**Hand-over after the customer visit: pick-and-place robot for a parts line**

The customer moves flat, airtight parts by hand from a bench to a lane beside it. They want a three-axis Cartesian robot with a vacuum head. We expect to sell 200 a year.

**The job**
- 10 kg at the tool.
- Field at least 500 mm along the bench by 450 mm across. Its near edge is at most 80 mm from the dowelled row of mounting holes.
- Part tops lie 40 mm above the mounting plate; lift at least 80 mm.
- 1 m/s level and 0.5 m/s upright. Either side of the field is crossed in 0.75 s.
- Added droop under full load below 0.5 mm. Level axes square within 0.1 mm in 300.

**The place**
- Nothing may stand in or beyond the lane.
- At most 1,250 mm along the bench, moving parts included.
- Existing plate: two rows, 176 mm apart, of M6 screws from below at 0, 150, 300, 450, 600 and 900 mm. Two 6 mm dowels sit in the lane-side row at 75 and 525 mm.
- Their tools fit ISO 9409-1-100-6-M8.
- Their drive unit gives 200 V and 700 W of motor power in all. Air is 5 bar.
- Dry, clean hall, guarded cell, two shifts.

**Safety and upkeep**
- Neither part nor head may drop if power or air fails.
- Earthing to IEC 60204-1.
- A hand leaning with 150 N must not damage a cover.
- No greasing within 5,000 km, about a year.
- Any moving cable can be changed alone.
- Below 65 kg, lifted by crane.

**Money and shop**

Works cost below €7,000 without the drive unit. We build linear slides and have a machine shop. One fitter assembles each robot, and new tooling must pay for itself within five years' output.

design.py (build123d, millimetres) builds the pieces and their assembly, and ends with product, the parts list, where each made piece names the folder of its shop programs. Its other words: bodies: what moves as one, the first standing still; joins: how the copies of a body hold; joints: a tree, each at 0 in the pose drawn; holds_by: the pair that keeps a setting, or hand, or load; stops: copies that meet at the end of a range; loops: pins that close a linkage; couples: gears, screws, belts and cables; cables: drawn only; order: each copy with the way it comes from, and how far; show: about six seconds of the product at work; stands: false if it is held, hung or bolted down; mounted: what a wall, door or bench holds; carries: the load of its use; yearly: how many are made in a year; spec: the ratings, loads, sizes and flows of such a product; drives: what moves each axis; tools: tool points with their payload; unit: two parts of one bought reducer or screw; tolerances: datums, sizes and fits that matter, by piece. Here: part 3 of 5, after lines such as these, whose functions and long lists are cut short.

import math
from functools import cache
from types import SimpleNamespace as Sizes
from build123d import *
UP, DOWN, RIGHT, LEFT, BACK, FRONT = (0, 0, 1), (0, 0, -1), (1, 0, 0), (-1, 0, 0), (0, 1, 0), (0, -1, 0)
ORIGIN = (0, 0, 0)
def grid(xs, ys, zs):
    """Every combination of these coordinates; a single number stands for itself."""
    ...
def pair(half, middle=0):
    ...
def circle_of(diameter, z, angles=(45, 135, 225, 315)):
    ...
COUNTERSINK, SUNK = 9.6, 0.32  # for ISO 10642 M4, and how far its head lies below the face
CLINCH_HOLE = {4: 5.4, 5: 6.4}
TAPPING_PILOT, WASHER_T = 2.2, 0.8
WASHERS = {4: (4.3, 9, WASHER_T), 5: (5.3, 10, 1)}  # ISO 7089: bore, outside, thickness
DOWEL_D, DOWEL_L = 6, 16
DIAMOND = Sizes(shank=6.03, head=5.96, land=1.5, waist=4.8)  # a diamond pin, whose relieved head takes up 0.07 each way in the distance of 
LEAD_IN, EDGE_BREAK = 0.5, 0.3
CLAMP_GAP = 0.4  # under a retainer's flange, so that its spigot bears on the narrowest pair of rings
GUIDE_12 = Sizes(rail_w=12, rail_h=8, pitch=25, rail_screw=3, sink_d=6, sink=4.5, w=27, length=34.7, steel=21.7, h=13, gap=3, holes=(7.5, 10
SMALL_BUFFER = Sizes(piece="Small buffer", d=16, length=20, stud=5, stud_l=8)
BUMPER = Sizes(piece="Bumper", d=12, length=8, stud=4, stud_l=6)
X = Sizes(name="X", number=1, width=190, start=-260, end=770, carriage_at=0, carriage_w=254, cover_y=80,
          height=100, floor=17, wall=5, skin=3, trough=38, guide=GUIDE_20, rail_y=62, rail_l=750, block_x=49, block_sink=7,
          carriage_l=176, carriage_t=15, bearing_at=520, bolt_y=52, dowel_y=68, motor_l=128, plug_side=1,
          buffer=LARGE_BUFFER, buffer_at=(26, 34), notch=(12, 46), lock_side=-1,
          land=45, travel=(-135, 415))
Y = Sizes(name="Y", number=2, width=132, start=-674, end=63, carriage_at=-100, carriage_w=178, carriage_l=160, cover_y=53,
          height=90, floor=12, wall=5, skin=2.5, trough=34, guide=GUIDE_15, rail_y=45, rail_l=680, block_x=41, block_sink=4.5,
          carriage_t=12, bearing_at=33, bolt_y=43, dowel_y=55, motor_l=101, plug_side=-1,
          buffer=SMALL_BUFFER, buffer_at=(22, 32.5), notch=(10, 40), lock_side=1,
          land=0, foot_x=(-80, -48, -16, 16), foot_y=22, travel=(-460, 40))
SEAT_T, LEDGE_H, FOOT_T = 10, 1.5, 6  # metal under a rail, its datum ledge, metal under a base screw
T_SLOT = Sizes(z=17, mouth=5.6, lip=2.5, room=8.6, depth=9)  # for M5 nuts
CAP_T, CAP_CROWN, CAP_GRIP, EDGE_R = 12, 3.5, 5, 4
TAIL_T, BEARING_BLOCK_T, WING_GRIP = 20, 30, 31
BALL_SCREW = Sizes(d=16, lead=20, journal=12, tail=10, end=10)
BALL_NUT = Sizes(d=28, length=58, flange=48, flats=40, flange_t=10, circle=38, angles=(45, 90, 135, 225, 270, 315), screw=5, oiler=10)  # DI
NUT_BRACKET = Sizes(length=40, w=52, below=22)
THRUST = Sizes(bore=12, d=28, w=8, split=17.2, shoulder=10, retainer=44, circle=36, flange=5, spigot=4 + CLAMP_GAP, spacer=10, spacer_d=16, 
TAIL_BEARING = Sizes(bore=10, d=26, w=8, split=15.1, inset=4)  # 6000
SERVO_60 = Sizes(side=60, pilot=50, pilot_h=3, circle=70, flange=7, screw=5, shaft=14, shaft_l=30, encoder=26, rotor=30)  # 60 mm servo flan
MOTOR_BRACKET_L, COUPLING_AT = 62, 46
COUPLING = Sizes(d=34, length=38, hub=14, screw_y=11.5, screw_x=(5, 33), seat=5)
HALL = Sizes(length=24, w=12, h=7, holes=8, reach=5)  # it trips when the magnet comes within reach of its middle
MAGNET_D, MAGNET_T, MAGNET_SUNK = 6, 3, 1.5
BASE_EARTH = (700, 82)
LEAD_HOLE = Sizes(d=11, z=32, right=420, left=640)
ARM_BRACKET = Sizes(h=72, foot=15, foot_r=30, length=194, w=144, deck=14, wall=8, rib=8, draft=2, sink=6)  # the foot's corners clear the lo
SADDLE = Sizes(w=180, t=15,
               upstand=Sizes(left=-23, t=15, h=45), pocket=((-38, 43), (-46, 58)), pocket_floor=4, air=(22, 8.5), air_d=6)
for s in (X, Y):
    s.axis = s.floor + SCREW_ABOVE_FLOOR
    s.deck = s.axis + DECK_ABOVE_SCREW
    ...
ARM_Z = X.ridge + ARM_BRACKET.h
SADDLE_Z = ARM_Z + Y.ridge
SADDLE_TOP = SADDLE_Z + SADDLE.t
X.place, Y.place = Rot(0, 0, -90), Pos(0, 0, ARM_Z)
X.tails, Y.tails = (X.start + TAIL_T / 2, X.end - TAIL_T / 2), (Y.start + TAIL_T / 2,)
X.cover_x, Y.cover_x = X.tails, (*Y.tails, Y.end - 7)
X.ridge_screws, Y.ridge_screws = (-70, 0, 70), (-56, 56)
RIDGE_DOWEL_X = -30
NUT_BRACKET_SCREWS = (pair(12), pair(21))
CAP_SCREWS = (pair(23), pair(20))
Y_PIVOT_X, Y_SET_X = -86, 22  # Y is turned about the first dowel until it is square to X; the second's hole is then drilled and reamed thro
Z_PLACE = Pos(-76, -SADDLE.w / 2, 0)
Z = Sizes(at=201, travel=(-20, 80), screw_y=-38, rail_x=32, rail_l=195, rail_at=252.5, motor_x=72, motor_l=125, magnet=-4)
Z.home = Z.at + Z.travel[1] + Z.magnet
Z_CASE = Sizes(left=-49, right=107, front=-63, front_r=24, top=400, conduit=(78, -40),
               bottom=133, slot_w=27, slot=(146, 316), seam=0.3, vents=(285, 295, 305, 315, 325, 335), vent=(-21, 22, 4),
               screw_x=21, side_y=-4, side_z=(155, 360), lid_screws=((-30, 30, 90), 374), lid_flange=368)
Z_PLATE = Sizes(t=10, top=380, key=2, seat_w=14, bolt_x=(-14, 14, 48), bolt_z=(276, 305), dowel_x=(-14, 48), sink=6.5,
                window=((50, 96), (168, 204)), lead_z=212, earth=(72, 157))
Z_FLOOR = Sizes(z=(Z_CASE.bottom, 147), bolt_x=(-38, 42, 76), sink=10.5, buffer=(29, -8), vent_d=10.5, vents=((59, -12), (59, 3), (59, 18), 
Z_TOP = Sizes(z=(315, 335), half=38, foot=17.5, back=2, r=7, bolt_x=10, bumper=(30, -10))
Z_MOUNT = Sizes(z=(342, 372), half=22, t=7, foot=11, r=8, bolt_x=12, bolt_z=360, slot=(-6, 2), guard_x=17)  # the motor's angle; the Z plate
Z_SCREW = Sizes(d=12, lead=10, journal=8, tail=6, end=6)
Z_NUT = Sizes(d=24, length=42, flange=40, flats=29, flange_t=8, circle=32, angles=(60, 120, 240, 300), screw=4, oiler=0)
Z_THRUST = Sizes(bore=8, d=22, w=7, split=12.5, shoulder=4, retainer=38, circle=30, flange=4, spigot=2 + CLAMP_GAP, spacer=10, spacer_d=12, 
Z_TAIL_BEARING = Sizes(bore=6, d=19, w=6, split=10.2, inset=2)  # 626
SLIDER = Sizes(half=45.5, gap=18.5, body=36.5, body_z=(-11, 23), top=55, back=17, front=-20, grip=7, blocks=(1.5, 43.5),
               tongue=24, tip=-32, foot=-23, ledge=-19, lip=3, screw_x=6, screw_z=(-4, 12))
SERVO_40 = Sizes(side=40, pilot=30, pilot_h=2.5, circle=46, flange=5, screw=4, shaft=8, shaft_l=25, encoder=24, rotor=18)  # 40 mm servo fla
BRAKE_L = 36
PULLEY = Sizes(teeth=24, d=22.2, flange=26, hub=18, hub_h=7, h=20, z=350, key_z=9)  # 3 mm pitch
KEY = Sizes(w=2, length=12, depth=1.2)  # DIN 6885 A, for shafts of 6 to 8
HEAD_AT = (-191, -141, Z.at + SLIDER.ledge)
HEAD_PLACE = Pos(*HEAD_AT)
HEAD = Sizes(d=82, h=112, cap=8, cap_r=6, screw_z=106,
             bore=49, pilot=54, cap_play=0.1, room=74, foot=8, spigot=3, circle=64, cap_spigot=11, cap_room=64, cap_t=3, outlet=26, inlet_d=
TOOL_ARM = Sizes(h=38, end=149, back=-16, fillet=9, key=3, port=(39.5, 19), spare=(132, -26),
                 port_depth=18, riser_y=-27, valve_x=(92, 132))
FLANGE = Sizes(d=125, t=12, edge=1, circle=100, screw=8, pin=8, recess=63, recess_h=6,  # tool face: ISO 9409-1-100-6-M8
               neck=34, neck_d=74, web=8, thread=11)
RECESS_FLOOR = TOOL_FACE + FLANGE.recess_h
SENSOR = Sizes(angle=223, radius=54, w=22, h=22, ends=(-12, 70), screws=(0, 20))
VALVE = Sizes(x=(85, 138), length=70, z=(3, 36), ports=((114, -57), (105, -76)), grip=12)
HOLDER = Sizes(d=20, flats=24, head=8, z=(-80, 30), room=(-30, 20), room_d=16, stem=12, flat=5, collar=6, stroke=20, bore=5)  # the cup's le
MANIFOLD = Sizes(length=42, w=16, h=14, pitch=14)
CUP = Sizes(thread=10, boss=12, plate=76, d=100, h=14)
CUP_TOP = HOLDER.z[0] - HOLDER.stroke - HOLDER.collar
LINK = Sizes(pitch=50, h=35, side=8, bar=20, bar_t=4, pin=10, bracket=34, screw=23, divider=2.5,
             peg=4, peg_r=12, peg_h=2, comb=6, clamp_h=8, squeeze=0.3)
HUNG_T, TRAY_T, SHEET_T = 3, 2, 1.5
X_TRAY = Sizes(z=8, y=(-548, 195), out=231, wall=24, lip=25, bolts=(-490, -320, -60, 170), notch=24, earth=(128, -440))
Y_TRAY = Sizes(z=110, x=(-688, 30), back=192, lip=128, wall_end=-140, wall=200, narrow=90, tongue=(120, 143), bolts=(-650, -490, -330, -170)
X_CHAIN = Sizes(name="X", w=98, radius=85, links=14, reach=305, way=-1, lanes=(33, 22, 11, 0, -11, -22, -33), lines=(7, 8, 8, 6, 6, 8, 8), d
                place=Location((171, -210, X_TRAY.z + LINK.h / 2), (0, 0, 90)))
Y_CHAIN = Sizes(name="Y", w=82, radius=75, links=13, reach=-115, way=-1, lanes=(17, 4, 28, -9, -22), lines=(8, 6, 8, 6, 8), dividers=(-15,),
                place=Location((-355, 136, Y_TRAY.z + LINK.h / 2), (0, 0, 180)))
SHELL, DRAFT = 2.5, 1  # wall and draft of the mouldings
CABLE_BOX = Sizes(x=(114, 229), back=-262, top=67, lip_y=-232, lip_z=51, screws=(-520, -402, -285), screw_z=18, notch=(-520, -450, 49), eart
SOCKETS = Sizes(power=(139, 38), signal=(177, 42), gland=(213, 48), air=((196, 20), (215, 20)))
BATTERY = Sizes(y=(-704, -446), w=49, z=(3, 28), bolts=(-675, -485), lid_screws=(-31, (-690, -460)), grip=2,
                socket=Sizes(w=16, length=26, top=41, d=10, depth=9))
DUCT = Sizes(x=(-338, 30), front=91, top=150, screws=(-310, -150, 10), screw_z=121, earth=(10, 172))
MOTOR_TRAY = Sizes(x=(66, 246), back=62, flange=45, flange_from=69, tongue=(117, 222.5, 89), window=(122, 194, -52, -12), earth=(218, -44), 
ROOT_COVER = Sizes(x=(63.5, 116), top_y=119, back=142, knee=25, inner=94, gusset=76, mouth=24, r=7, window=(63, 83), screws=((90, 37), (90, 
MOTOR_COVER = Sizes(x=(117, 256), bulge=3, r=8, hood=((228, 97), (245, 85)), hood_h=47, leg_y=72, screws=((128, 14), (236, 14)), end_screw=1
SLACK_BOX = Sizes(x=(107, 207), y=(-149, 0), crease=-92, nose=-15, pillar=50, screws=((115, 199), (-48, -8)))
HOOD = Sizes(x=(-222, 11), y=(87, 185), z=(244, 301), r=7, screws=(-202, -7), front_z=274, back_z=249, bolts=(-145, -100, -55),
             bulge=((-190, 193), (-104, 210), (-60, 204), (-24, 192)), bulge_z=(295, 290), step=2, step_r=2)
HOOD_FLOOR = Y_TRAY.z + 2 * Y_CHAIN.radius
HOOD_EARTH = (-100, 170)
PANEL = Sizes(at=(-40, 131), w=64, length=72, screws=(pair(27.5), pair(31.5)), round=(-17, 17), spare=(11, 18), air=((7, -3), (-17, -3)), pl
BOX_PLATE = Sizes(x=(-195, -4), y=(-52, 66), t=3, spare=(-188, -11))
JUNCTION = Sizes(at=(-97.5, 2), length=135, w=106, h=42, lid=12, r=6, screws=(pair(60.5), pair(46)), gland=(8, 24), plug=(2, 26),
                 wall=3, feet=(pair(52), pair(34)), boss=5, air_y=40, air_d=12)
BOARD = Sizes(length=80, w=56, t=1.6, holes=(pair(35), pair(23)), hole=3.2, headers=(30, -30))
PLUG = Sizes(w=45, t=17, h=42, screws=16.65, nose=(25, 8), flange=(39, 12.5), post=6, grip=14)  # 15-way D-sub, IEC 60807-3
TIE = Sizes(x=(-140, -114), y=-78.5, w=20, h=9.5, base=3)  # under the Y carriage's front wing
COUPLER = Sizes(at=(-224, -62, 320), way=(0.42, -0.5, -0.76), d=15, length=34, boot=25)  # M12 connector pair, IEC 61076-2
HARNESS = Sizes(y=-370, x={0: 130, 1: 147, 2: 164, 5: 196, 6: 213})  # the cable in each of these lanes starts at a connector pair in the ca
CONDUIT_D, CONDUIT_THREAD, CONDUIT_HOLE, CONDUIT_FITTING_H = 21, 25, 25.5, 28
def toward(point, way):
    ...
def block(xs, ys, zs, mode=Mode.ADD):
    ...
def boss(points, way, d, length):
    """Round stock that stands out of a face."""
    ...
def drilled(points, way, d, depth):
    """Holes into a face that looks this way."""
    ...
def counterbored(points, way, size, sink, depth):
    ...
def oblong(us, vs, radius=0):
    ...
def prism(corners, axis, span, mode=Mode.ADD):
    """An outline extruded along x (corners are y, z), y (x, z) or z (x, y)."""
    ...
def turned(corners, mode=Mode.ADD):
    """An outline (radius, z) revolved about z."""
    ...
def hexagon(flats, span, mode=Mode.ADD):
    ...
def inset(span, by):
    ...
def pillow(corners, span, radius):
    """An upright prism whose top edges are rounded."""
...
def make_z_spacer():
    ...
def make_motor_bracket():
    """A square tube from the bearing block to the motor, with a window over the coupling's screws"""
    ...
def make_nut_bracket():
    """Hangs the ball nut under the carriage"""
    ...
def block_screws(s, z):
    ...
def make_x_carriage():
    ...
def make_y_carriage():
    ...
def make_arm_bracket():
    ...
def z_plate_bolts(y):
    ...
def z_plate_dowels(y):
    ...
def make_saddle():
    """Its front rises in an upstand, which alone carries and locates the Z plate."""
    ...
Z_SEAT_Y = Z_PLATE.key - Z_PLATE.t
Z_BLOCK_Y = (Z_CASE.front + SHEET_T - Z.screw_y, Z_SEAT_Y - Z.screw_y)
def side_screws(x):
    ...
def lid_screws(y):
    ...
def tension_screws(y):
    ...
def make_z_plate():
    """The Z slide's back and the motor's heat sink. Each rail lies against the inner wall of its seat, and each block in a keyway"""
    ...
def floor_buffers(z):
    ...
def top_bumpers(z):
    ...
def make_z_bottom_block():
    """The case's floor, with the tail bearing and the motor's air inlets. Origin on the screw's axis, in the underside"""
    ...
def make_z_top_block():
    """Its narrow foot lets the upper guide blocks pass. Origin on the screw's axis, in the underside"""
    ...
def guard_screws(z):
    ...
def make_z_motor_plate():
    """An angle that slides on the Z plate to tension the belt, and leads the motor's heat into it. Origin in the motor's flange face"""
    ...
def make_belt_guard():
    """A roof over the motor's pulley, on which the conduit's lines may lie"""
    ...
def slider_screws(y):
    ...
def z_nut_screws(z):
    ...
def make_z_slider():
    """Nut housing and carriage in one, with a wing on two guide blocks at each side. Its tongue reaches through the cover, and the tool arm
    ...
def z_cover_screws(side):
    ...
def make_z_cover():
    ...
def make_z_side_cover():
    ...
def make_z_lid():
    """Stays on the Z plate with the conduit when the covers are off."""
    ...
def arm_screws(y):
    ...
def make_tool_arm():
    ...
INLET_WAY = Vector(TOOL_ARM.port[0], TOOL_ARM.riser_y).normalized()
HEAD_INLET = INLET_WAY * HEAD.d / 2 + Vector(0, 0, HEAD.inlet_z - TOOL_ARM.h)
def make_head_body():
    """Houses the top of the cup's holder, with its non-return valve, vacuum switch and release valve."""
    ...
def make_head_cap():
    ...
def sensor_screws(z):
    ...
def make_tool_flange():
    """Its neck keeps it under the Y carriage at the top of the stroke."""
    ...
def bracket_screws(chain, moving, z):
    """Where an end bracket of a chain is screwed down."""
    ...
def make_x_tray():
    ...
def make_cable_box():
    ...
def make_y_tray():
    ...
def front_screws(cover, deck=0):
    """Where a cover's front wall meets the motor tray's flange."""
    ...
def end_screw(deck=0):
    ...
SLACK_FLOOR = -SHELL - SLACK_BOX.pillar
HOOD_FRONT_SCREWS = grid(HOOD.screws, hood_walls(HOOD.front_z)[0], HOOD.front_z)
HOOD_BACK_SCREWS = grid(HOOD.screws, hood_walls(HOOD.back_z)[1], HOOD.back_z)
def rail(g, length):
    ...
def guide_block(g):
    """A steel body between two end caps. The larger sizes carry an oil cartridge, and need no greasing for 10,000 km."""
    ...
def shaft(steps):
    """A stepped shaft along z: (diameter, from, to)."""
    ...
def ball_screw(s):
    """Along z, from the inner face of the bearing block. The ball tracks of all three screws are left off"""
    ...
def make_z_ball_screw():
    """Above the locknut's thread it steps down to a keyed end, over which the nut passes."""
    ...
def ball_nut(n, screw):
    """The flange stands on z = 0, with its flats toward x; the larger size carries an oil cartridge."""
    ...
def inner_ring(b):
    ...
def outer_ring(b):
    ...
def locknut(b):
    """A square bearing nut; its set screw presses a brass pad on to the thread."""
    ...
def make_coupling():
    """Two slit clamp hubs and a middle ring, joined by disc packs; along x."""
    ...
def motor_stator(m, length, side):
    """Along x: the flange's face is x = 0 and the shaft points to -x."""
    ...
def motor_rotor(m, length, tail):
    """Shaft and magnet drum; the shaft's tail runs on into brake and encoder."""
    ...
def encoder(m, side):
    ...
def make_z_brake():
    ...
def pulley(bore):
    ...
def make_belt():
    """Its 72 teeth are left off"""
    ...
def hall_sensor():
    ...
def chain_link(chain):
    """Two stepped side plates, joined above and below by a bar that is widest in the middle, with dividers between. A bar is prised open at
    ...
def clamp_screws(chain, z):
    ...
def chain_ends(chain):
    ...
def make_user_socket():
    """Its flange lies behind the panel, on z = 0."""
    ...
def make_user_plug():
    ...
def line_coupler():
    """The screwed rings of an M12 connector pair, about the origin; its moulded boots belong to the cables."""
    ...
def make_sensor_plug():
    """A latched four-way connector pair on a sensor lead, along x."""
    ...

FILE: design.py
def make_battery():
    """The encoders' backup battery in its case, with a socket that faces the base; x = 0 lies on the X base's side."""
    b, k, mouth = BATTERY, BATTERY.socket, (0, -LEAD_HOLE.left, LEAD_HOLE.z)
    lid_screws = grid(*b.lid_screws, b.z[1])
    with BuildPart() as part:
        add(pillow(oblong((-b.w, 0), b.y, 8), b.z, 4))
        add(pillow(oblong((-k.w, 0), pair(k.length / 2, mouth[1]), 2), (b.z[0], k.top), 1))
        counterbored(grid(-b.w, b.bolts, T_SLOT.z), LEFT, 5, b.w - b.grip, b.w)
        drilled(lid_screws, UP, 14, 2)
        boss([(x, y, z - 2) for x, y, z in lid_screws], UP, 8, 1.5)
        drilled([mouth], RIGHT, 15, 2)
        drilled([mouth], RIGHT, k.d, 2 + k.depth)
        block((-2 - k.depth, 0), pair(1, mouth[1]), (mouth[2], mouth[2] + k.d / 2 + 1), Mode.SUBTRACT)
    return part.part


def make_battery_plug():
    """Keyed by a rib; along x, from the grommet into the battery"""
    k = BATTERY.socket
    with BuildPart() as part:
        boss([ORIGIN], LEFT, k.d, k.depth)
        block((-k.depth, 0), pair(1), (0, k.d / 2 + 0.8))
    return part.part


def make_valve():
    """Ejector body, solenoid and silencer plate, with two push-in ports on top; in the head's frame."""
    v, face = VALVE, -HEAD.d / 2
    with BuildPart() as part:
        block(inset(v.x, 1), (face - v.length + 1, face), inset(v.z, 1))
        for xs, ys in (((v.x[0], v.x[1] - 13), (face - 50, face)), ((v.x[1] - 11.5, v.x[1]), (face - 50, face)), (v.x, (face - v.length, face - 51.5))):
            prism(oblong(xs, v.z, 2), "y", ys)
        boss([(*spot, v.z[1]) for spot in v.ports], UP, 10, 7)
        drilled([(*spot, v.z[1] + 7) for spot in v.ports], UP, 4, 6)
        counterbored(grid(TOOL_ARM.valve_x, face - v.length, TOOL_ARM.h / 2), FRONT, 4, v.length - v.grip, v.length)
    return part.part


def make_work_sensor():
    """Looks down past the flange's rim."""
    s = SENSOR
    with BuildPart() as part:
        add(pillow(oblong(pair(s.w / 2), s.ends, 2), (0, s.h), 1))
        block(pair(s.w), (9, 10.5), (s.h - 1, s.h), Mode.SUBTRACT)
        counterbored(grid(0, s.screws, s.h), UP, 4, 5, s.h)
        boss([(0, s.ends[1], s.h / 2)], BACK, 9, 8)
        boss([(0, s.ends[1] - 10, s.h)], UP, 12, 1.5)
        drilled([(0, s.ends[1] - 14, 0)], DOWN, 12, 1)
    return part.part


def flatted(d, flat, span, mode=Mode.ADD):
    """A round section with a flat toward x."""
    with BuildSketch(Plane.XY.offset(span[0])) as sketch:
        Circle(d / 2)
        with Locations((flat, 0)):
            Rectangle(d, d, align=(Align.MIN, Align.CENTER), mode=Mode.SUBTRACT)
    extrude(sketch.sketch, amount=span[1] - span[0], mode=mode)


def make_cup_holder():
    """The level compensator's sleeve, in the head's frame. The spring and the seal in its room are left off"""
    h = HOLDER
    with BuildPart() as part:
        shaft([(h.d, *h.z)])
        hexagon(h.flats, (RECESS_FLOOR - h.head, RECESS_FLOOR))
        flatted(h.stem + 0.06, h.flat + 0.03, (h.z[0], h.room[0]), Mode.SUBTRACT)
        drilled([(0, 0, h.room[1])], UP, h.room_d, h.room[1] - h.room[0])
        drilled([(0, 0, h.z[1])], UP, CUP.thread, h.z[1] - h.room[1])
    return part.part


def make_cup_plunger():
    """Hangs by its collar under load, and gives way when the cup lands; its flat keeps the work from turning"""
    h, stud = HOLDER, CUP.boss - 1
    with BuildPart() as part:
        boss([(0, 0, CUP_TOP)], DOWN, CUP.thread, stud)
        hexagon(17, (CUP_TOP, CUP_TOP + h.collar))
        flatted(h.stem, h.flat, (CUP_TOP + h.collar, h.room[0]))
        boss([(0, 0, h.room[0])], UP, h.room_d - 0.06, h.collar)
        drilled([(0, 0, CUP_TOP - stud)], DOWN, h.bore, h.room[0] + h.collar - CUP_TOP + stud)
    return part.part


def manifold_ports():
    return grid((-MANIFOLD.pitch, 0, MANIFOLD.pitch), 0, MANIFOLD.h)


def make_manifold():
    """Screwed into the top of the cup's holder"""
    m = MANIFOLD
    with BuildPart() as part:
        prism(oblong(pair(m.length / 2), pair(m.w / 2), 2), "z", (0, m.h))
        boss([ORIGIN], DOWN, CUP.thread, 8)
        drilled(manifold_ports(), UP, 5, 7)
        block(pair(m.pitch + 2), pair(2), (3, 7), Mode.SUBTRACT)
        drilled([(0, 0, -8)], DOWN, HOLDER.bore, 12)
    return part.part


def make_cup_plate():
    """The suction cup's threaded back"""
    c = CUP
    with BuildPart() as part:
        turned([(c.thread / 2, 0), (10, 0), (10, 4 - c.boss, 2), (c.plate / 2, 3 - c.boss), (c.plate / 2, -c.boss), (c.thread / 2, -c.boss)])
    return part.part


def make_cup():
    """The rubber lip, bonded to its plate. It seals on a circle of 92, and so holds 530 N at 80 kPa of vacuum"""
    c = CUP
    with BuildPart() as part:
        turned([(6, 0), (c.plate / 2, 0), (c.d / 2, 1 - c.h), (c.d / 2, -c.h), (c.d / 2 - 1.5, -c.h), (c.plate / 2 - 3, -4), (6, -4)])
    return part.part


# ---- Standard parts
@cache
def cap_screw(d, length):
    """ISO 4762"""
    head, key = {3: (5.5, 2.5), 4: (7, 3), 5: (8.5, 4), 6: (10, 5), 8: (13, 6)}[d]
    tip = min(0.12 * d, 0.6)
    with BuildPart() as part:
        turned([(0, -length), (d / 2 - tip, -length), (d / 2, tip - length), (d / 2, 0), (head / 2, 0), (head / 2, 0.9 * d), (head / 2 - 0.08 * d, d), (0, d)])
        hexagon(key, (0.45 * d, d), Mode.SUBTRACT)
    return part.part


@cache
def button_screw(d, length):
    """ISO 7380"""
    head, high, tip = 1.9 * d, 0.55 * d, 0.12 * d
    with BuildPart() as part:
        turned([(0, -length), (d / 2 - tip, -length), (d / 2, tip - length), (d / 2, 0), (head / 2, 0), (head / 2, 0.15 * high), (0.39 * head, 0.75 * high, d), (0.25 * head, high), (0, high)])
        hexagon(d / 2 + 0.5, (0.4 * high, high), Mode.SUBTRACT)
    return part.part


def make_countersunk_screw():
    """ISO 10642 M4x10"""
    with BuildPart() as part:
        turned([(0, -10), (1.6, -10), (2, -9.6), (2, -2.48), (4.48, 0), (0, 0)])
        hexagon(2.5, (-1.8, 0), Mode.SUBTRACT)
    return part.part


def make_tapping_screw():
    """Pan head, 2.9 x 9.5"""
    with BuildPart() as part:
        turned([(0, -9.5), (0.3, -9.5), (1.45, -7.2), (1.45, 0), (2.75, 0), (2.75, 1.4), (1.8, 2.4), (0, 2.4)])
        block(pair(1.4), pair(0.35), (1.1, 2.4), Mode.SUBTRACT)
        block(pair(0.35), pair(1.4), (1.1, 2.4), Mode.SUBTRACT)
    return part.part


def make_set_screw():
    """ISO 4026 M3x5"""
    with BuildPart() as part:
        turned([(0, -5), (1.15, -5), (1.5, -4.65), (1.5, 0), (0, 0)])
        hexagon(1.5, (-1.6, 0), Mode.SUBTRACT)
    return part.part


@cache
def nut(d, flats, high):
    with BuildPart() as part:
        hexagon(flats, (0, high))
        turned([(d / 2, 0), (flats / 2, 0), (0.58 * flats, 0.18 * high), (0.58 * flats, 0.82 * high), (flats / 2, high), (d / 2, high)], Mode.INTERSECT)
    return part.part


@cache
def clinch_nut(d):
    with BuildPart() as part:
        boss([ORIGIN], UP, {4: 7.9, 5: 8.7}[d], 2)
        boss([ORIGIN], DOWN, CLINCH_HOLE[d], 0.9)
        drilled([(0, 0, 2)], UP, d, 3)
    return part.part


def make_slot_nut():
    """M5. Its spring ball, drawn pressed in, bears on the slot's floor and keeps it where it is put."""
    with BuildPart() as part:
        block(pair(4), (-5, 11), (0, 4))
        with Locations((0, 7, T_SLOT.depth - T_SLOT.lip - 2.5)):
            Sphere(2.5)
        drilled([ORIGIN], DOWN, 5, 4)
    return part.part


def make_earth_stud():
    """Self-clinching, M4x10; z = 0 is the sheet's outer face."""
    with BuildPart() as part:
        turned([(0, 0), (2, 0), (2, 9.52), (1.52, 10), (0, 10)])
    return part.part


def make_pillar():
    with BuildPart() as part:
        hexagon(5.5, (0, SLACK_BOX.pillar))
        drilled([ORIGIN], DOWN, 3, 9)
        drilled([(0, 0, SLACK_BOX.pillar)], UP, 3, 9)
    return part.part


def make_dowel():
    """ISO 2338"""
    with BuildPart() as part:
        boss([ORIGIN], UP, DOWEL_D, DOWEL_L)
        chamfer(part.edges().filter_by(GeomType.CIRCLE), 0.6)
    return part.part


def make_diamond_pin():
    """Its shank is a force fit (u6 in H7), so that it cannot turn; its head is ground away to two lands, which lie on y"""
    p, neck, shank, head = DIAMOND, DOWEL_L / 2, DIAMOND.shank / 2, DIAMOND.head / 2
    tip = math.sqrt(head ** 2 - (p.land / 2) ** 2) * p.waist / (p.waist - p.land)
    with BuildPart() as part:
        turned([(0, 0), (shank - LEAD_IN, 0), (shank, LEAD_IN), (shank, neck), (head, neck), (head, DOWEL_L - 2 * LEAD_IN), (head - LEAD_IN, DOWEL_L), (0, DOWEL_L)])
        for side in (-1, 1):
            prism([(0, -tip), (side * p.waist / 2, 0), (0, tip), (side * DOWEL_D, tip), (side * DOWEL_D, -tip)], "z", (neck, DOWEL_L), Mode.SUBTRACT)
    return part.part


def e_clip(groove, d, t):
    """DIN 6799"""
    with BuildPart() as part:
        turned(oblong((groove / 2, d / 2), (0, t)))
        block((0, d), pair(0.42 * groove), (0, t), Mode.SUBTRACT)
    return part.part


def washer(d):
    """ISO 7089"""
    bore, outside, t = WASHERS[d]
    with BuildPart() as part:
        turned(oblong((bore / 2, outside / 2), (0, t)))
    return part.part


def make_earth_terminal():
    """The toothed eye of a ring terminal; its crimp barrel is left off"""
    with BuildPart() as part:
        add(washer(4))
        with PolarLocations(WASHERS[4][1] / 2, 12):
            Box(2.4, 0.8, 2 * WASHER_T, mode=Mode.SUBTRACT)
    return part.part


# ---- Places
ALONG = Rot(0, 90, 0)  # lays what is drawn along z along a slide
HANGING = Rot(0, 90, 0) * Rot(90, 0, 0)  # stands a motor on end, shaft up and plugs to the right
UPRIGHT = Location(Plane(origin=ORIGIN, x_dir=UP, z_dir=FRONT))  # lays a guide on the Z plate
X.on, X.moves, Y.on, Y.moves = "frame", "arm", "arm", "saddle"
Z_AXIS = Z_PLACE * Pos(0, Z.screw_y)
Z_MOTOR = Z_AXIS * Pos(Z.motor_x, 0, Z_MOUNT.z[0])
Z_SLIDER = Z_AXIS * Pos(0, 0, Z.at)
Z_STATOR_L = Z.motor_l - SERVO_40.encoder - BRAKE_L
Z_THRUST_Z = Z_TOP.z[0] + Z_THRUST.shoulder
Z_TAIL_Z = Z_FLOOR.z[1] - Z_TAIL_BEARING.inset - Z_TAIL_BEARING.w
BOX_PLACE = Pos(*JUNCTION.at, SADDLE_TOP + BOX_PLATE.t)
BOARD_PLACE = BOX_PLACE * Pos(0, 0, JUNCTION.wall + JUNCTION.boss)
PANEL_TOP = Pos(*PANEL.at, HOOD.z[1] + SHEET_T)
USER_PLUGS = [(PANEL_TOP * Pos(*PANEL.plug), SHEET_T), (BOX_PLACE * Location(Plane((JUNCTION.length / 2, *JUNCTION.plug), BACK, RIGHT)), JUNCTION.wall)]
HEAD_PLUG_AT = (-124, -291, HEAD_AT[2] + 47)
SENSOR_PLUG_PLACES = [Location((148, -50, 208)), Location((-3, -124, 170), (0, 0, -90))]  # beside the Y motor, and under the Z motor
HOOD_PLUG_PLACE = toward((-135, 103, HOOD_FLOOR + COUPLER.d / 2), RIGHT)  # parts the Z encoder cable from the socket that it shares with the user cable
HEAD_TOP = TOOL_ARM.h + HEAD.h + HEAD.cap
SENSOR_SEAT = HEAD_PLACE * Rot(0, 0, SENSOR.angle) * Pos(SENSOR.radius, 0, -FLANGE.neck)
MANIFOLD_PLACE = HEAD_PLACE * Pos(0, 0, HOLDER.z[1])
COUPLER_PLACE = toward(COUPLER.at, COUPLER.way)
HARNESS_PLACES = {lane: toward((x, HARNESS.y, X_TRAY.z + COUPLER.d / 2), BACK) for lane, x in HARNESS.x.items()}
BATTERY_PLUG_AT = (-X.width / 2 - 2, -LEAD_HOLE.left, LEAD_HOLE.z)
PULLEYS = {"Z screw": (0, Z_SCREW.end), "Z rotor": (Z.motor_x, SERVO_40.shaft)}  # body: x and bore
X_CAP_TURNS = ((X.start, 0), (X.end, 180))
# Each earth screw or stud stands on a masked spot, into which the teeth of its wire's ring terminal bite
EARTHS = {"earth": ("frame", (*X_TRAY.earth, X_TRAY.z), UP),
          "base earth": ("frame", (BASE_EARTH[1], -BASE_EARTH[0], X.shoulder), UP),
          "box earth": ("frame", (CABLE_BOX.x[0] + SHEET_T, *CABLE_BOX.earth), RIGHT),
          "arm earth": ("arm", (*MOTOR_TRAY.earth, ARM_Z + HUNG_T), UP),
          "arm bond": ("arm", (*MOTOR_TRAY.bond, ARM_Z + HUNG_T), UP),
          "Y tray earth": ("arm", (*Y_TRAY.earth, Y_TRAY.z), UP),
          "duct earth": ("arm", (*DUCT.earth, DUCT.top - SHEET_T), DOWN),
          "saddle earth": ("saddle", (*HOOD_EARTH, HOOD_FLOOR), UP),
          "panel earth": ("saddle", tuple((PANEL_TOP * Pos(*PANEL.earth, -SHEET_T)).position), DOWN),
          "Z earth": ("saddle", tuple((Z_PLACE * Pos(Z_PLATE.earth[0], -Z_PLATE.t, Z_PLATE.earth[1])).position), FRONT)}


def on_axis(s, x):
    return s.place * Pos(x, 0, s.axis)


def on_screw(s, x):
    """A place along the screw, counted from the bearing block's inner face."""
    return on_axis(s, s.bearing_at + x) * ALONG


def tail_bearing_x(s):
    return s.start + TAIL_T - TAIL_BEARING.inset - TAIL_BEARING.w - s.bearing_at


def guide_places(s):
    """The oil cartridges face the carriage's middle."""
    return [s.place * Location((s.carriage_at + x, y, s.shoulder), (0, 0, 180 if x > 0 else 0)) for y in pair(s.rail_y) for x in pair(s.block_x)]


def facing(frame, points, way):
    return [frame * toward(p, way) for p in points]


def socket_place(spot):
    return toward((spot[0], X_TRAY.y[0], spot[1]), FRONT)


def behind(place, t):
    return place * Pos(0, 0, -t) * Rot(180, 0, 0)


def dowelled(use, body, spots):
    """Each two spots take a dowel and a diamond pin. The pin's lands lie across the line between them, so it stops the turn and leaves their distance free"""
    diamonds = [Location(Plane(b.position, a.position - b.position, b.z_axis.direction)) for a, b in zip(spots[::2], spots[1::2])]
    return {f"{use} dowels": ("Dowel", body, spots[::2]), f"{use} diamonds": ("Diamond pin", body, diamonds)}


def both_pins(use):
    return f"{use} dowels", f"{use} diamonds"


def slide_fasteners(s):
    n, g, carriage_at, nut_at = s.name, s.guide, s.place * Pos(s.carriage_at, 0, s.deck), on_axis(s, s.carriage_at)
    caps = [on_axis(s, x) * Rot(0, 0, turn) for x, turn in (X_CAP_TURNS if s is X else [(s.start, 0)])]
    return {
        f"{n} rails": (f"Cap screw M{g.rail_screw}x16", s.on, facing(s.place, grid(rail_holes(g, s.rail_l, s.rail_at), pair(s.rail_y), s.shoulder + g.rail_h - g.sink), UP)),
        f"{n} sensor": ("Cap screw M3x10", s.on, facing(s.place, sensor_holes(s, s.floor + HALL.h - 3), UP)),
        **dowelled(f"{n} wing", s.on, facing(s.place, wing_dowels(s, s.shoulder - DOWEL_L / 2), UP)),
        f"{n} wings": ("Cap screw M6x40", s.on, facing(s.place, wing_bolts(s, s.shoulder + WING_GRIP), UP)),
        f"{n} nut": ("Cap screw M5x20", s.moves, facing(nut_at * ALONG, circle_of(BALL_NUT.circle, NUT_BRACKET.length / 2 + BALL_NUT.flange_t, BALL_NUT.angles), UP)),
        f"{n} magnet": ("Magnet", s.moves, facing(nut_at, [(0, 0, MAGNET_SUNK - NUT_BRACKET.below)], DOWN)),
        f"{n} retainer": ("Cap screw M3x12", s.on, facing(on_screw(s, BEARING_BLOCK_T + CLAMP_GAP), circle_of(THRUST.circle, THRUST.flange), UP)),
        f"{n} coupling": ("Cap screw M4x12", f"{n} screw", facing(on_axis(s, s.bearing_at + COUPLING_AT), grid(COUPLING.screw_x, COUPLING.screw_y, COUPLING.seat), UP)),
        f"{n} motor": ("Cap screw M5x80", s.on, facing(on_axis(s, s.motor_at) * ALONG, circle_of(SERVO_60.circle, SERVO_60.flange), UP)),
        f"{n} tail buffers": (s.buffer.piece, s.on, facing(on_axis(s, s.start + TAIL_T), buffer_spots(s, 0), RIGHT)),
        f"{n} motor buffers": (s.buffer.piece, s.on, facing(on_axis(s, s.bearing_at), buffer_spots(s, 0), LEFT)),
        f"{n} blocks": ("Cap screw M5x12" if s is X else "Cap screw M4x10", s.moves, facing(carriage_at, block_screws(s, s.carriage_t - s.block_sink), UP)),
        f"{n} nut bracket": ("Cap screw M5x16", s.moves, facing(carriage_at, grid(*NUT_BRACKET_SCREWS, 6.5), UP)),
        **dowelled(f"{n} ridge", s.moves, facing(carriage_at, grid(RIDGE_DOWEL_X, pair(s.ridge_y), s.ridge - s.deck - DOWEL_L / 2), UP)),
        f"{n} cover": ("Button screw M4x10", s.on, facing(s.place, grid(s.cover_x, pair(s.cover_y), s.height), UP)),
        **{f"{n} cap {k + 1}": ("Cap screw M4x12", s.on, facing(cap, grid(-CAP_GRIP, *CAP_SCREWS), LEFT)) for k, cap in enumerate(caps)},
    }


def slot_fasteners(use, body, points, way, t):
    """Screws through a sheet of thickness t into sprung nuts in a T-slot; the points lie on the base's side."""
    places = facing(Location(), points, way)
    return {f"{use} nuts": ("Slot nut", body, [behind(p, T_SLOT.lip) for p in places]), use: ("Button screw M5x10", body, [p * Pos(0, 0, t) for p in places])}


def clinched(use, body, size, length, points, way, outer, t):
    """Screws through a piece of thickness outer into clinch nuts behind a sheet; the points lie between the two."""
    places = facing(Location(), points, way)
    return {f"{use} nuts": (f"Clinch nut M{size}", body, [behind(p, t) for p in places]), use: (f"Button screw M{size}x{length}", body, [p * Pos(0, 0, outer) for p in places])}


def earth_screw(use, length, t=None):
    """A screw on a ring terminal: into a clinch nut behind a sheet of thickness t, or into a tapped hole."""
    body, at, way = EARTHS[use]
    screw = clinched(use, body, 4, length, [at], way, WASHER_T, t) if t else {use: (f"Button screw M4x{length}", body, [toward(at, way) * Pos(0, 0, WASHER_T)])}
    return {**screw, f"{use} terminal": ("Earth terminal", body, [toward(at, way)])}


def earth_stud(use):
    """A nut on a ring terminal, on a stud that lies flush with a thin sheet's outside."""
    body, at, way = EARTHS[use]
    place = toward(at, way)
    return {f"{use} stud": ("Earth stud", body, [place * Pos(0, 0, -SHEET_T)]), f"{use} terminal": ("Earth terminal", body, [place]), use: ("Nut M4", body, [place * Pos(0, 0, WASHER_T)])}


def chain_clamps(chain, *bodies):
    uses = {}
    for end, body, place in zip(("fixed", "moving"), bodies, chain_ends(chain)):
        uses[f"{chain.name} {end} clamp"] = (f"{chain.name} chain clamp", body, [place])
        uses[f"{chain.name} {end} clamp screws"] = ("Cap screw M3x16", body, facing(place, clamp_screws(chain, LINK.clamp_h), UP))
    return uses


def through_panel(use, piece, body, thread, place, t):
    return {use: (piece, body, [place]), f"{use} nut": (f"Panel nut M{thread}", body, [behind(place, t)])}


# Each use of a fastener or fitting: its piece, the body that carries it, and the place of each copy.
# Machine screws and set screws are bought with a locking patch on the thread, which is not drawn
FASTENERS = {
    **slide_fasteners(X),
    **slide_fasteners(Y),
    "arm bracket": ("Cap screw M8x25", "arm", facing(Pos(0, 0, X.ridge), grid(pair(X.ridge_y), X.ridge_screws, ARM_BRACKET.foot - ARM_BRACKET.sink), UP)),
    "Y feet": ("Cap screw M6x16", "arm", facing(Y.place, grid(Y.foot_x, pair(Y.foot_y), FOOT_T), UP)),
    "deck pivot": ("Dowel", "arm", facing(Y.place, grid(Y_PIVOT_X, 0, -DOWEL_L / 2), UP)),
    "deck dowel": ("Dowel", "arm", facing(Y.place, grid(Y_SET_X, 0, -DOWEL_L / 2), UP)),
    "motor tray": ("Button screw M5x10", "arm", facing(Y.place, grid(*MOTOR_TRAY.bolts, HUNG_T), UP)),

    "pillars": ("Pillar", "arm", facing(Y.place, grid(*SLACK_BOX.screws, -SHELL), DOWN)),
    "slack box": ("Cap screw M3x10", "arm", facing(Y.place, grid(*SLACK_BOX.screws, HUNG_T), UP)),
    "slack floor": ("Button screw M3x6", "arm", facing(Y.place, grid(*SLACK_BOX.screws, SLACK_FLOOR - SHEET_T), DOWN)),
    "saddle": ("Cap screw M6x20", "saddle", facing(Y.place * Pos(Y.carriage_at, 0, Y.deck), grid(Y.ridge_screws, pair(Y.ridge_y), 10), DOWN)),
    "tie mounts": ("Tie mount", "saddle", [Y.place * Pos(x, TIE.y, Y.deck) for x in TIE.x]),
    "ties": ("Countersunk screw", "saddle", facing(Y.place, grid(TIE.x, TIE.y, Y.deck - TIE.base + SUNK), DOWN)),
    **slot_fasteners("X tray", "frame", grid(X.width / 2, X_TRAY.bolts, T_SLOT.z), RIGHT, TRAY_T),
    **slot_fasteners("battery", "frame", grid(-X.width / 2, BATTERY.bolts, T_SLOT.z), LEFT, BATTERY.grip),
    **slot_fasteners("Y tray", "arm", grid(Y_TRAY.bolts[::-1], Y.width / 2, ARM_Z + T_SLOT.z), BACK, HUNG_T),
    **clinched("X fixed end", "frame", 5, 10, bracket_screws(X_CHAIN, False, X_TRAY.z), UP, LINK.bar_t, TRAY_T),
    **clinched("X moving end", "arm", 5, 10, bracket_screws(X_CHAIN, True, ARM_Z + HUNG_T), UP, LINK.bar_t, HUNG_T),
    **clinched("Y fixed end", "arm", 5, 10, bracket_screws(Y_CHAIN, False, Y_TRAY.z), UP, LINK.bar_t, HUNG_T),
    **clinched("Y moving end", "saddle", 5, 10, bracket_screws(Y_CHAIN, True, HOOD_FLOOR), UP, LINK.bar_t, TRAY_T),
    **chain_clamps(X_CHAIN, "frame", "arm"),
    **chain_clamps(Y_CHAIN, "arm", "saddle"),
    **earth_screw("earth", 6, TRAY_T), **earth_screw("saddle earth", 6, TRAY_T), **earth_screw("base earth", 8), **earth_screw("Z earth", 8),
    **earth_screw("arm earth", 8, HUNG_T), **earth_screw("arm bond", 8, HUNG_T), **earth_screw("Y tray earth", 8, HUNG_T),
    **earth_stud("box earth"), **earth_stud("duct earth"), **earth_stud("panel earth"),
    **clinched("cable box", "frame", 4, 8, grid(CABLE_BOX.x[1], CABLE_BOX.screws, CABLE_BOX.screw_z), RIGHT, TRAY_T, SHEET_T),
    **clinched("duct", "arm", 4, 8, grid(DUCT.screws, Y_TRAY.back - HUNG_T, DUCT.screw_z), BACK, HUNG_T, SHEET_T),
    **clinched("root cover", "arm", 4, 8, front_screws(ROOT_COVER, ARM_Z), leaning(FRONT), SHELL, HUNG_T),
    **clinched("motor cover", "arm", 4, 8, front_screws(MOTOR_COVER, ARM_Z), leaning(FRONT), SHELL, HUNG_T),
    **clinched("cover end", "arm", 4, 8, end_screw(ARM_Z), leaning(RIGHT), SHELL, HUNG_T),
    **clinched("hood front", "saddle", 4, 8, HOOD_FRONT_SCREWS, leaning(FRONT), SHELL, TRAY_T),
    **clinched("hood back", "saddle", 4, 8, HOOD_BACK_SCREWS, leaning(BACK), SHELL, TRAY_T),
    "hood tray": ("Button screw M5x10", "saddle", facing(Location(), grid(HOOD.bolts, SADDLE.w / 2 + TRAY_T, SADDLE_Z + SADDLE.t / 2), BACK)),
    "panel": ("Tapping screw", "saddle", facing(PANEL_TOP, grid(*PANEL.screws, 0), UP)),
    "junction box": ("Cap screw M4x16", "saddle", facing(BOX_PLACE, grid(*JUNCTION.feet, JUNCTION.wall), UP)),
    "board": ("Button screw M3x6", "saddle", facing(BOARD_PLACE, grid(*BOARD.holes, BOARD.t), UP)),
    "lid": ("Lid screw", "saddle", facing(BOX_PLACE, grid(*JUNCTION.screws, JUNCTION.h + JUNCTION.lid - 4), UP)),
    "plate washer": ("Washer M4", "saddle", [Pos(*BOX_PLATE.spare, SADDLE_TOP + BOX_PLATE.t)]),
    "plate screw": ("Button screw M4x8", "saddle", [Pos(*BOX_PLATE.spare, SADDLE_TOP + BOX_PLATE.t + WASHER_T)]),
    "plate nut": ("Nut M4", "saddle", [toward((*BOX_PLATE.spare, SADDLE_TOP), DOWN)]),
    **{f"user socket {k + 1}": ("Jack post", "saddle", facing(place, grid(pair(PLUG.screws), 0, 0), UP)) for k, (place, _) in enumerate(USER_PLUGS)},
    **{f"user plug {k + 1}": ("Cap screw M3x12", "saddle", facing(place, grid(pair(PLUG.screws), 0, PLUG.grip), UP)) for k, (place, _) in enumerate(USER_PLUGS)},
    **dowelled("Z plate", "saddle", facing(Z_PLACE, z_plate_dowels(DOWEL_L / 2 + 2), FRONT)),
    "Z plate": ("Cap screw M6x16", "saddle", facing(Z_PLACE, z_plate_bolts(Z_PLATE.sink - Z_PLATE.t), FRONT)),
    "Z rails": ("Cap screw M3x10", "saddle", facing(Z_PLACE, grid(pair(Z.rail_x), Z_SEAT_Y + GUIDE_12.sink - GUIDE_12.rail_h, rail_holes(GUIDE_12, Z.rail_l, Z.rail_at)), FRONT)),
    "Z sensor": ("Cap screw M3x10", "saddle", facing(Z_PLACE, grid(0, 3 - HALL.h - Z_PLATE.t, pair(HALL.holes, Z.home)), FRONT)),
    "Z floor": ("Cap screw M5x50", "saddle", facing(Z_AXIS, grid(Z_FLOOR.bolt_x, Z_BLOCK_Y[0] + Z_FLOOR.sink, sum(Z_FLOOR.z) / 2), FRONT)),
    "Z top block": ("Cap screw M5x16", "saddle", facing(Z_PLACE, grid(pair(Z_TOP.bolt_x), 0, sum(Z_TOP.z) / 2), BACK)),
    "Z cover front": ("Button screw M4x8", "saddle", facing(Z_PLACE, z_cover_screws(1), FRONT)),
    "Z cover side": ("Button screw M3x6", "saddle", facing(Z_PLACE, side_screws(Z_CASE.right), RIGHT)),
    "Z side cover front": ("Button screw M4x8", "saddle", facing(Z_PLACE, z_cover_screws(-1), FRONT)),
    "Z side cover side": ("Button screw M3x6", "saddle", facing(Z_PLACE, side_screws(Z_CASE.left), LEFT)),
    "Z lid": ("Button screw M4x8", "saddle", facing(Z_PLACE, lid_screws(TRAY_T), BACK)),
    "Z retainer": ("Cap screw M3x10", "saddle", facing(Z_AXIS, circle_of(Z_THRUST.circle, Z_TOP.z[1] + CLAMP_GAP + Z_THRUST.flange), UP)),
    "Z motor": ("Cap screw M4x12", "saddle", facing(Z_MOTOR, circle_of(SERVO_40.circle, -SERVO_40.flange), DOWN)),
    "tension washers": ("Washer M5", "saddle", facing(Z_PLACE, tension_screws(0), BACK)),
    "tension": ("Cap screw M5x20", "saddle", facing(Z_PLACE, tension_screws(WASHERS[5][2]), BACK)),
    "belt guard": ("Button screw M3x6", "saddle", facing(Z_MOTOR, guard_screws(Z_MOUNT.z[1] - Z_MOUNT.z[0] + SHEET_T), UP)),
    "Z tail buffers": (SMALL_BUFFER.piece, "saddle", facing(Z_AXIS, floor_buffers(Z_FLOOR.z[1]), UP)),
    "Z motor buffers": (BUMPER.piece, "saddle", facing(Z_AXIS, top_bumpers(Z_TOP.z[0]), DOWN)),
    **{f"{body} key": ("Key", body, [Z_AXIS * Location(Plane((x, bore / 2 - KEY.depth, PULLEY.z + PULLEY.key_z), UP, BACK))]) for body, (x, bore) in PULLEYS.items()},
    **{f"{body} pulley": ("Set screw", body, facing(Z_AXIS, [(x, -bore / 2 - 5, PULLEY.z + PULLEY.hub_h / 2)], FRONT)) for body, (x, bore) in PULLEYS.items()},
    "Z nut": ("Cap screw M4x16", "head", facing(Z_SLIDER, z_nut_screws(SLIDER.body_z[0] - Z_NUT.flange_t), DOWN)),
    "Z magnet": ("Magnet", "head", facing(Z_SLIDER, [(0, SLIDER.back - MAGNET_SUNK, Z.magnet)], BACK)),
    "Z blocks": ("Cap screw M3x10", "head", facing(Z_SLIDER, slider_screws(SLIDER.back - SLIDER.grip), FRONT)),
    "tool arm": ("Cap screw M5x25", "head", facing(HEAD_PLACE, arm_screws(6 - HEAD.d / 2), FRONT)),
    "arm screw": ("Cap screw M5x6", "head", facing(HEAD_PLACE, [(*TOOL_ARM.spare, TOOL_ARM.h)], UP)),
    "tool flange": ("Cap screw M5x55", "head", facing(HEAD_PLACE, circle_of(HEAD.circle, TOOL_ARM.h + HEAD.foot), UP)),
    "work sensor": ("Bright screw", "head", facing(HEAD_PLACE, sensor_screws(SENSOR.h - 5 - FLANGE.neck), UP)),
    "valve": ("Cap screw M4x20", "head", facing(HEAD_PLACE, grid(TOOL_ARM.valve_x, -HEAD.d / 2 - VALVE.grip, TOOL_ARM.h / 2), FRONT)),
    **{f"head cap {k + 1}": ("Countersunk screw", "head", facing(HEAD_PLACE, [(0, way[1] * (HEAD.d / 2 - SUNK), TOOL_ARM.h + HEAD.screw_z)], way)) for k, way in enumerate((FRONT, BACK))},
    "filter": ("Vacuum filter", "head", facing(HEAD_PLACE, [(TOOL_ARM.port[0], -HEAD.d / 2, TOOL_ARM.port[1])], FRONT)),
    "tube fitting": ("Tube fitting", "head", facing(HEAD_PLACE, [(TOOL_ARM.port[0], TOOL_ARM.riser_y, TOOL_ARM.h)], UP)),
    "holder nut": (f"Panel nut M{HOLDER.d}", "head", [HEAD_PLACE * Pos(0, 0, RECESS_FLOOR + FLANGE.web)]),
    **{piece.lower(): (piece, "head", [MANIFOLD_PLACE * Pos(*port)]) for piece, port in zip(("Release valve", "Vacuum switch", "Non-return valve"), manifold_ports())},
    "right grommet": ("Grommet", "frame", facing(X.place, grid(LEAD_HOLE.right, X.width / 2, LEAD_HOLE.z), BACK)),
    "left grommet": ("Grommet", "frame", facing(X.place, grid(LEAD_HOLE.left, -X.width / 2, LEAD_HOLE.z), FRONT)),
    "head grommet": ("Head grommet", "head", [HEAD_PLACE * Pos(HEAD.outlet, 0, HEAD_TOP)]),
    "tube grommet": ("Tube grommet", "head", facing(HEAD_PLACE * Pos(0, 0, TOOL_ARM.h), [HEAD_INLET], INLET_WAY)),
    **through_panel("power socket", "Power socket", "frame", 28, socket_place(SOCKETS.power), TRAY_T),
    **through_panel("signal socket", "Signal socket", "frame", 25, socket_place(SOCKETS.signal), TRAY_T),
    **through_panel("battery gland", "Battery gland", "frame", 12, socket_place(SOCKETS.gland), TRAY_T),
    **through_panel("black inlet", "Black air union", "frame", 12, socket_place(SOCKETS.air[0]), TRAY_T),
    **through_panel("red inlet", "Red air union", "frame", 12, socket_place(SOCKETS.air[1]), TRAY_T),
    **through_panel("black outlet", "Black air union", "saddle", 12, PANEL_TOP * Pos(*PANEL.air[0]), SHEET_T),
    **through_panel("red outlet", "Red air union", "saddle", 12, PANEL_TOP * Pos(*PANEL.air[1]), SHEET_T),
    **through_panel("Z socket", "Z socket", "saddle", 16, PANEL_TOP * Pos(*PANEL.round), SHEET_T),
    **through_panel("spare socket", "Spare socket", "saddle", 16, PANEL_TOP * Pos(*PANEL.spare), SHEET_T),
    **through_panel("box gland", "Box gland", "saddle", 20, BOX_PLACE * toward((-JUNCTION.length / 2, *JUNCTION.gland), LEFT), JUNCTION.wall),
    **through_panel("cover conduit", "Conduit fitting", "saddle", 25, Z_PLACE * Pos(*Z_CASE.conduit, Z_CASE.top), TRAY_T),
    **through_panel("head conduit", "Conduit fitting", "head", 25, HEAD_PLACE * Location((0, 0, HEAD_TOP), (0, 0, 30)), HEAD.cap_t),
}
# Thread, tail, width across flats, barrel diameter and length of each fitting
FITTINGS = {
    "Power socket": dict(thread=28, tail=14, flats=34, d=32, length=28, cup=14),
    "Signal socket": dict(thread=25, tail=14, flats=30, d=26, length=24, cup=12),
    "Battery gland": dict(thread=12, tail=8, flats=15, d=15, length=14, bore=5),
    "Black air union": dict(thread=12, tail=10, flats=14, d=12, length=14, bore=6),
    "Red air union": dict(thread=12, tail=10, flats=14, d=12, length=14, bore=6),
    "Z socket": dict(thread=16, tail=9, flats=19, d=12, length=12),
    "Spare socket": dict(thread=16, tail=9, flats=22, d=16, length=14),
    "Box gland": dict(thread=20, tail=9, flats=25, d=28, length=28, bore=10, ribs=8),
    "Conduit fitting": dict(thread=CONDUIT_THREAD, tail=8, flats=32, d=33, length=CONDUIT_FITTING_H, bore=11),
    "Vacuum filter": dict(thread=10, tail=8, flats=14, d=14, length=42, bore=4),
    "Tube fitting": dict(thread=5, tail=5, flats=9, d=9, length=17, bore=2.5),
    "Release valve": dict(thread=5, tail=5, flats=10, d=12, length=38, bore=2.5),
    "Vacuum switch": dict(thread=5, tail=5, flats=10, d=12, length=32),
    "Non-return valve": dict(thread=5, tail=5, flats=10, d=10, length=28, bore=2.5),
}
PANEL_NUTS = {12: 15, 16: 19, 20: 25, 25: 30, 28: 33}  # thread: width across flats
PANEL_NUT_H = 4


def places(piece):
    return [place for name, _, spots in FASTENERS.values() if name == piece for place in spots]


def copies(piece, shape):
    return [place * shape for place in places(piece)]


if __name__ == "__main__":
    slides = (X, Y)
    x_rail, x_block, x_tail_block, x_end_cap, x_link = rail(X.guide, X.rail_l), guide_block(X.guide), make_x_tail_block(), make_x_end_cap(), chain_link(X_CHAIN)
    y_rail, y_block, y_link = rail(Y.guide, Y.rail_l), guide_block(Y.guide), chain_link(Y_CHAIN)
    z_rail, z_guide_block, hall = rail(GUIDE_12, Z.rail_l), guide_block(GUIDE_12), hall_sensor()
    nut_bracket, motor_bracket, coupling, thrust_retainer, thrust_spacer = make_nut_bracket(), make_motor_bracket(), make_coupling(), make_retainer(), make_spacer()
    user_socket, user_plug, coupler, sensor_plug = make_user_socket(), make_user_plug(), line_coupler(), make_sensor_plug()
    thrust_places = [on_screw(s, THRUST.shoulder + k * THRUST.w) for s in slides for k in range(2)]
    z_thrust_places = [Z_AXIS * Pos(0, 0, Z_THRUST_Z + k * Z_THRUST.w) for k in range(2)]
    assembly = Compound(children=[
        X.place * make_x_base(),  # X base-1
        X.place * Pos(0, 0, X.height) * make_x_cover(),  # X cover-1
        *[on_axis(X, x) * Rot(0, 0, turn) * x_end_cap for x, turn in X_CAP_TURNS],  # X end cap
        *[on_axis(X, x) * Rot(0, 0, turn) * x_tail_block for x, (_, turn) in zip(X.tails, X_CAP_TURNS)],  # X tail block
        on_axis(X, X.bearing_at) * make_x_bearing_block(),  # X bearing block-1
        *[X.place * Pos(X.rail_at, y, X.shoulder) * x_rail for y in pair(X.rail_y)],  # X rail
        *[place * x_block for place in guide_places(X)],  # X guide block
        on_screw(X, 0) * ball_screw(X),  # X ball screw-1
        on_axis(X, X.carriage_at + NUT_BRACKET.length / 2) * ALONG * ball_nut(BALL_NUT, BALL_SCREW),  # X ball nut-1
        on_axis(X, X.motor_at) * motor_stator(SERVO_60, X.motor_l - SERVO_60.encoder, X.plug_side),  # X motor stator-1
        on_axis(X, X.motor_at) * motor_rotor(SERVO_60, X.motor_l - SERVO_60.encoder, 10),  # X motor rotor-1
        on_axis(X, X.motor_at + X.motor_l - SERVO_60.encoder) * encoder(SERVO_60, X.plug_side),  # X encoder-1
        X.place * Pos(X.carriage_at, 0, X.deck) * make_x_carriage(),  # X carriage-1
        Location((0, 0, X.ridge)) * make_arm_bracket(),  # Arm bracket-1
        Y.place * make_y_base(),  # Y base-1
        Y.place * Pos(0, 0, Y.height) * make_y_cover(),  # Y cover-1
        on_axis(Y, Y.start) * make_y_end_cap(),  # Y end cap-1
        on_axis(Y, Y.tails[0]) * make_y_tail_block(),  # Y tail block-1
        on_axis(Y, Y.bearing_at) * make_y_bearing_block(),  # Y bearing block-1
        *[Y.place * Pos(Y.rail_at, y, Y.shoulder) * y_rail for y in pair(Y.rail_y)],  # Y rail
        *[place * y_block for place in guide_places(Y)],  # Y guide block
        on_screw(Y, 0) * ball_screw(Y),  # Y ball screw-1
        on_axis(Y, Y.carriage_at + NUT_BRACKET.length / 2) * ALONG * ball_nut(BALL_NUT, BALL_SCREW),  # Y ball nut-1
        on_axis(Y, Y.motor_at) * motor_stator(SERVO_60, Y.motor_l - SERVO_60.encoder, Y.plug_side),  # Y motor stator-1
        on_axis(Y, Y.motor_at) * motor_rotor(SERVO_60, Y.motor_l - SERVO_60.encoder, 10),  # Y motor rotor-1
        on_axis(Y, Y.motor_at + Y.motor_l - SERVO_60.encoder) * encoder(SERVO_60, Y.plug_side),  # Y encoder-1
        Y.place * Pos(Y.carriage_at, 0, Y.deck) * make_y_carriage(),  # Y carriage-1
        *[on_axis(s, s.carriage_at) * nut_bracket for s in slides],  # Nut bracket
        *[on_axis(s, s.bearing_at + BEARING_BLOCK_T) * motor_bracket for s in slides],  # Motor bracket
        *[on_axis(s, s.bearing_at + COUPLING_AT) * coupling for s in slides],  # Coupling
        *[place * inner_ring(THRUST) for place in thrust_places],  # Thrust bearing inner ring
        *[place * outer_ring(THRUST) for place in thrust_places],  # Thrust bearing outer ring
        *[on_screw(s, BEARING_BLOCK_T + CLAMP_GAP) * thrust_retainer for s in slides],  # Retainer
        *[on_screw(s, THRUST.shoulder + 2 * THRUST.w) * thrust_spacer for s in slides],  # Spacer
        *[on_screw(s, THRUST.shoulder + 2 * THRUST.w + THRUST.spacer) * locknut(THRUST) for s in slides],  # Locknut
        *[on_screw(s, tail_bearing_x(s)) * inner_ring(TAIL_BEARING) for s in slides],  # Tail bearing inner ring
        *[on_screw(s, tail_bearing_x(s)) * outer_ring(TAIL_BEARING) for s in slides],  # Tail bearing outer ring
        *[on_screw(s, tail_bearing_x(s) - 0.9) * e_clip(7, 14, 0.9) for s in slides],  # Tail clip
        Location((Y.carriage_at, 0, SADDLE_Z)) * make_saddle(),  # Saddle-1
        Z_PLACE * make_z_plate(),  # Z plate-1
        Z_PLACE * make_z_cover(),  # Z cover-1
        Z_PLACE * make_z_side_cover(),  # Z side cover-1
        Z_PLACE * make_z_lid(),  # Z lid-1
        Z_AXIS * Pos(0, 0, Z_FLOOR.z[0]) * make_z_bottom_block(),  # Z bottom block-1
        Z_AXIS * Pos(0, 0, Z_TOP.z[0]) * make_z_top_block(),  # Z top block-1
        *[Z_PLACE * Pos(x, Z_SEAT_Y, Z.rail_at) * UPRIGHT * z_rail for x in pair(Z.rail_x)],  # Z rail
        *[Z_PLACE * Pos(x, Z_SEAT_Y, Z.at + z) * UPRIGHT * z_guide_block for z in SLIDER.blocks for x in pair(Z.rail_x)],  # Z guide block
        Z_AXIS * make_z_ball_screw(),  # Z ball screw-1
        Z_SLIDER * Location((0, 0, SLIDER.body_z[0]), (180, 0, 90)) * ball_nut(Z_NUT, Z_SCREW),  # Z ball nut-1
        Z_SLIDER * make_z_slider(),  # Z slider-1
        *[place * inner_ring(Z_THRUST) for place in z_thrust_places],  # Z thrust bearing inner ring
        *[place * outer_ring(Z_THRUST) for place in z_thrust_places],  # Z thrust bearing outer ring
        Z_AXIS * Pos(0, 0, Z_TOP.z[1] + CLAMP_GAP) * make_z_retainer(),  # Z retainer-1
        Z_AXIS * Pos(0, 0, Z_THRUST_Z + 2 * Z_THRUST.w) * make_z_spacer(),  # Z spacer-1
        Z_AXIS * Pos(0, 0, Z_THRUST_Z + 2 * Z_THRUST.w + Z_THRUST.spacer) * locknut(Z_THRUST),  # Z locknut-1
        Z_AXIS * Pos(0, 0, Z_TAIL_Z) * inner_ring(Z_TAIL_BEARING),  # Z tail bearing inner ring-1
        Z_AXIS * Pos(0, 0, Z_TAIL_Z) * outer_ring(Z_TAIL_BEARING),  # Z tail bearing outer ring-1
        Z_AXIS * Pos(0, 0, Z_TAIL_Z - 0.7) * e_clip(4, 9, 0.7),  # Z tail clip-1
        Z_MOTOR * make_z_motor_plate(),  # Z motor plate-1
        Z_AXIS * Pos(Z.motor_x, 0, Z_MOUNT.z[1]) * make_belt_guard(),  # Belt guard-1
        Z_MOTOR * HANGING * motor_stator(SERVO_40, Z_STATOR_L, 1),  # Z motor stator-1
        Z_MOTOR * HANGING * motor_rotor(SERVO_40, Z_STATOR_L, BRAKE_L + 10),  # Z motor rotor-1
        Z_MOTOR * HANGING * Pos(Z_STATOR_L, 0) * make_z_brake(),  # Z brake-1
        Z_MOTOR * HANGING * Pos(Z_STATOR_L + BRAKE_L, 0) * encoder(SERVO_40, 1),  # Z encoder-1
        Z_AXIS * Pos(0, 0, PULLEY.z) * pulley(Z_SCREW.end),  # Screw pulley-1
        Z_AXIS * Pos(Z.motor_x, 0, PULLEY.z) * pulley(SERVO_40.shaft),  # Motor pulley-1
        Z_AXIS * Pos(Z.motor_x / 2, 0, PULLEY.z + PULLEY.hub_h + 2) * make_belt(),  # Belt-1
        HEAD_PLACE * make_tool_arm(),  # Tool arm-1
        HEAD_PLACE * Pos(0, 0, TOOL_ARM.h) * make_head_body(),  # Head body-1
        HEAD_PLACE * Pos(0, 0, TOOL_ARM.h + HEAD.h) * make_head_cap(),  # Head cap-1
        HEAD_PLACE * make_tool_flange(),  # Tool flange-1
        HEAD_PLACE * make_valve(),  # Vacuum valve-1
        SENSOR_SEAT * make_work_sensor(),  # Work sensor-1
        HEAD_PLACE * make_cup_holder(),  # Cup holder-1
        HEAD_PLACE * make_cup_plunger(),  # Cup plunger-1
        MANIFOLD_PLACE * make_manifold(),  # Vacuum manifold-1
        HEAD_PLACE * Pos(0, 0, CUP_TOP) * make_cup_plate(),  # Cup plate-1
        HEAD_PLACE * Pos(0, 0, CUP_TOP - CUP.boss) * make_cup(),  # Suction cup-1
        Location() * make_x_tray(),  # X tray-1
        Location() * make_cable_box(),  # Cable box-1
        Location((-X.width / 2, 0, 0)) * make_battery(),  # Battery-1
        Location(BATTERY_PLUG_AT) * make_battery_plug(),  # Battery plug-1
        Location() * make_y_tray(),  # Y tray-1
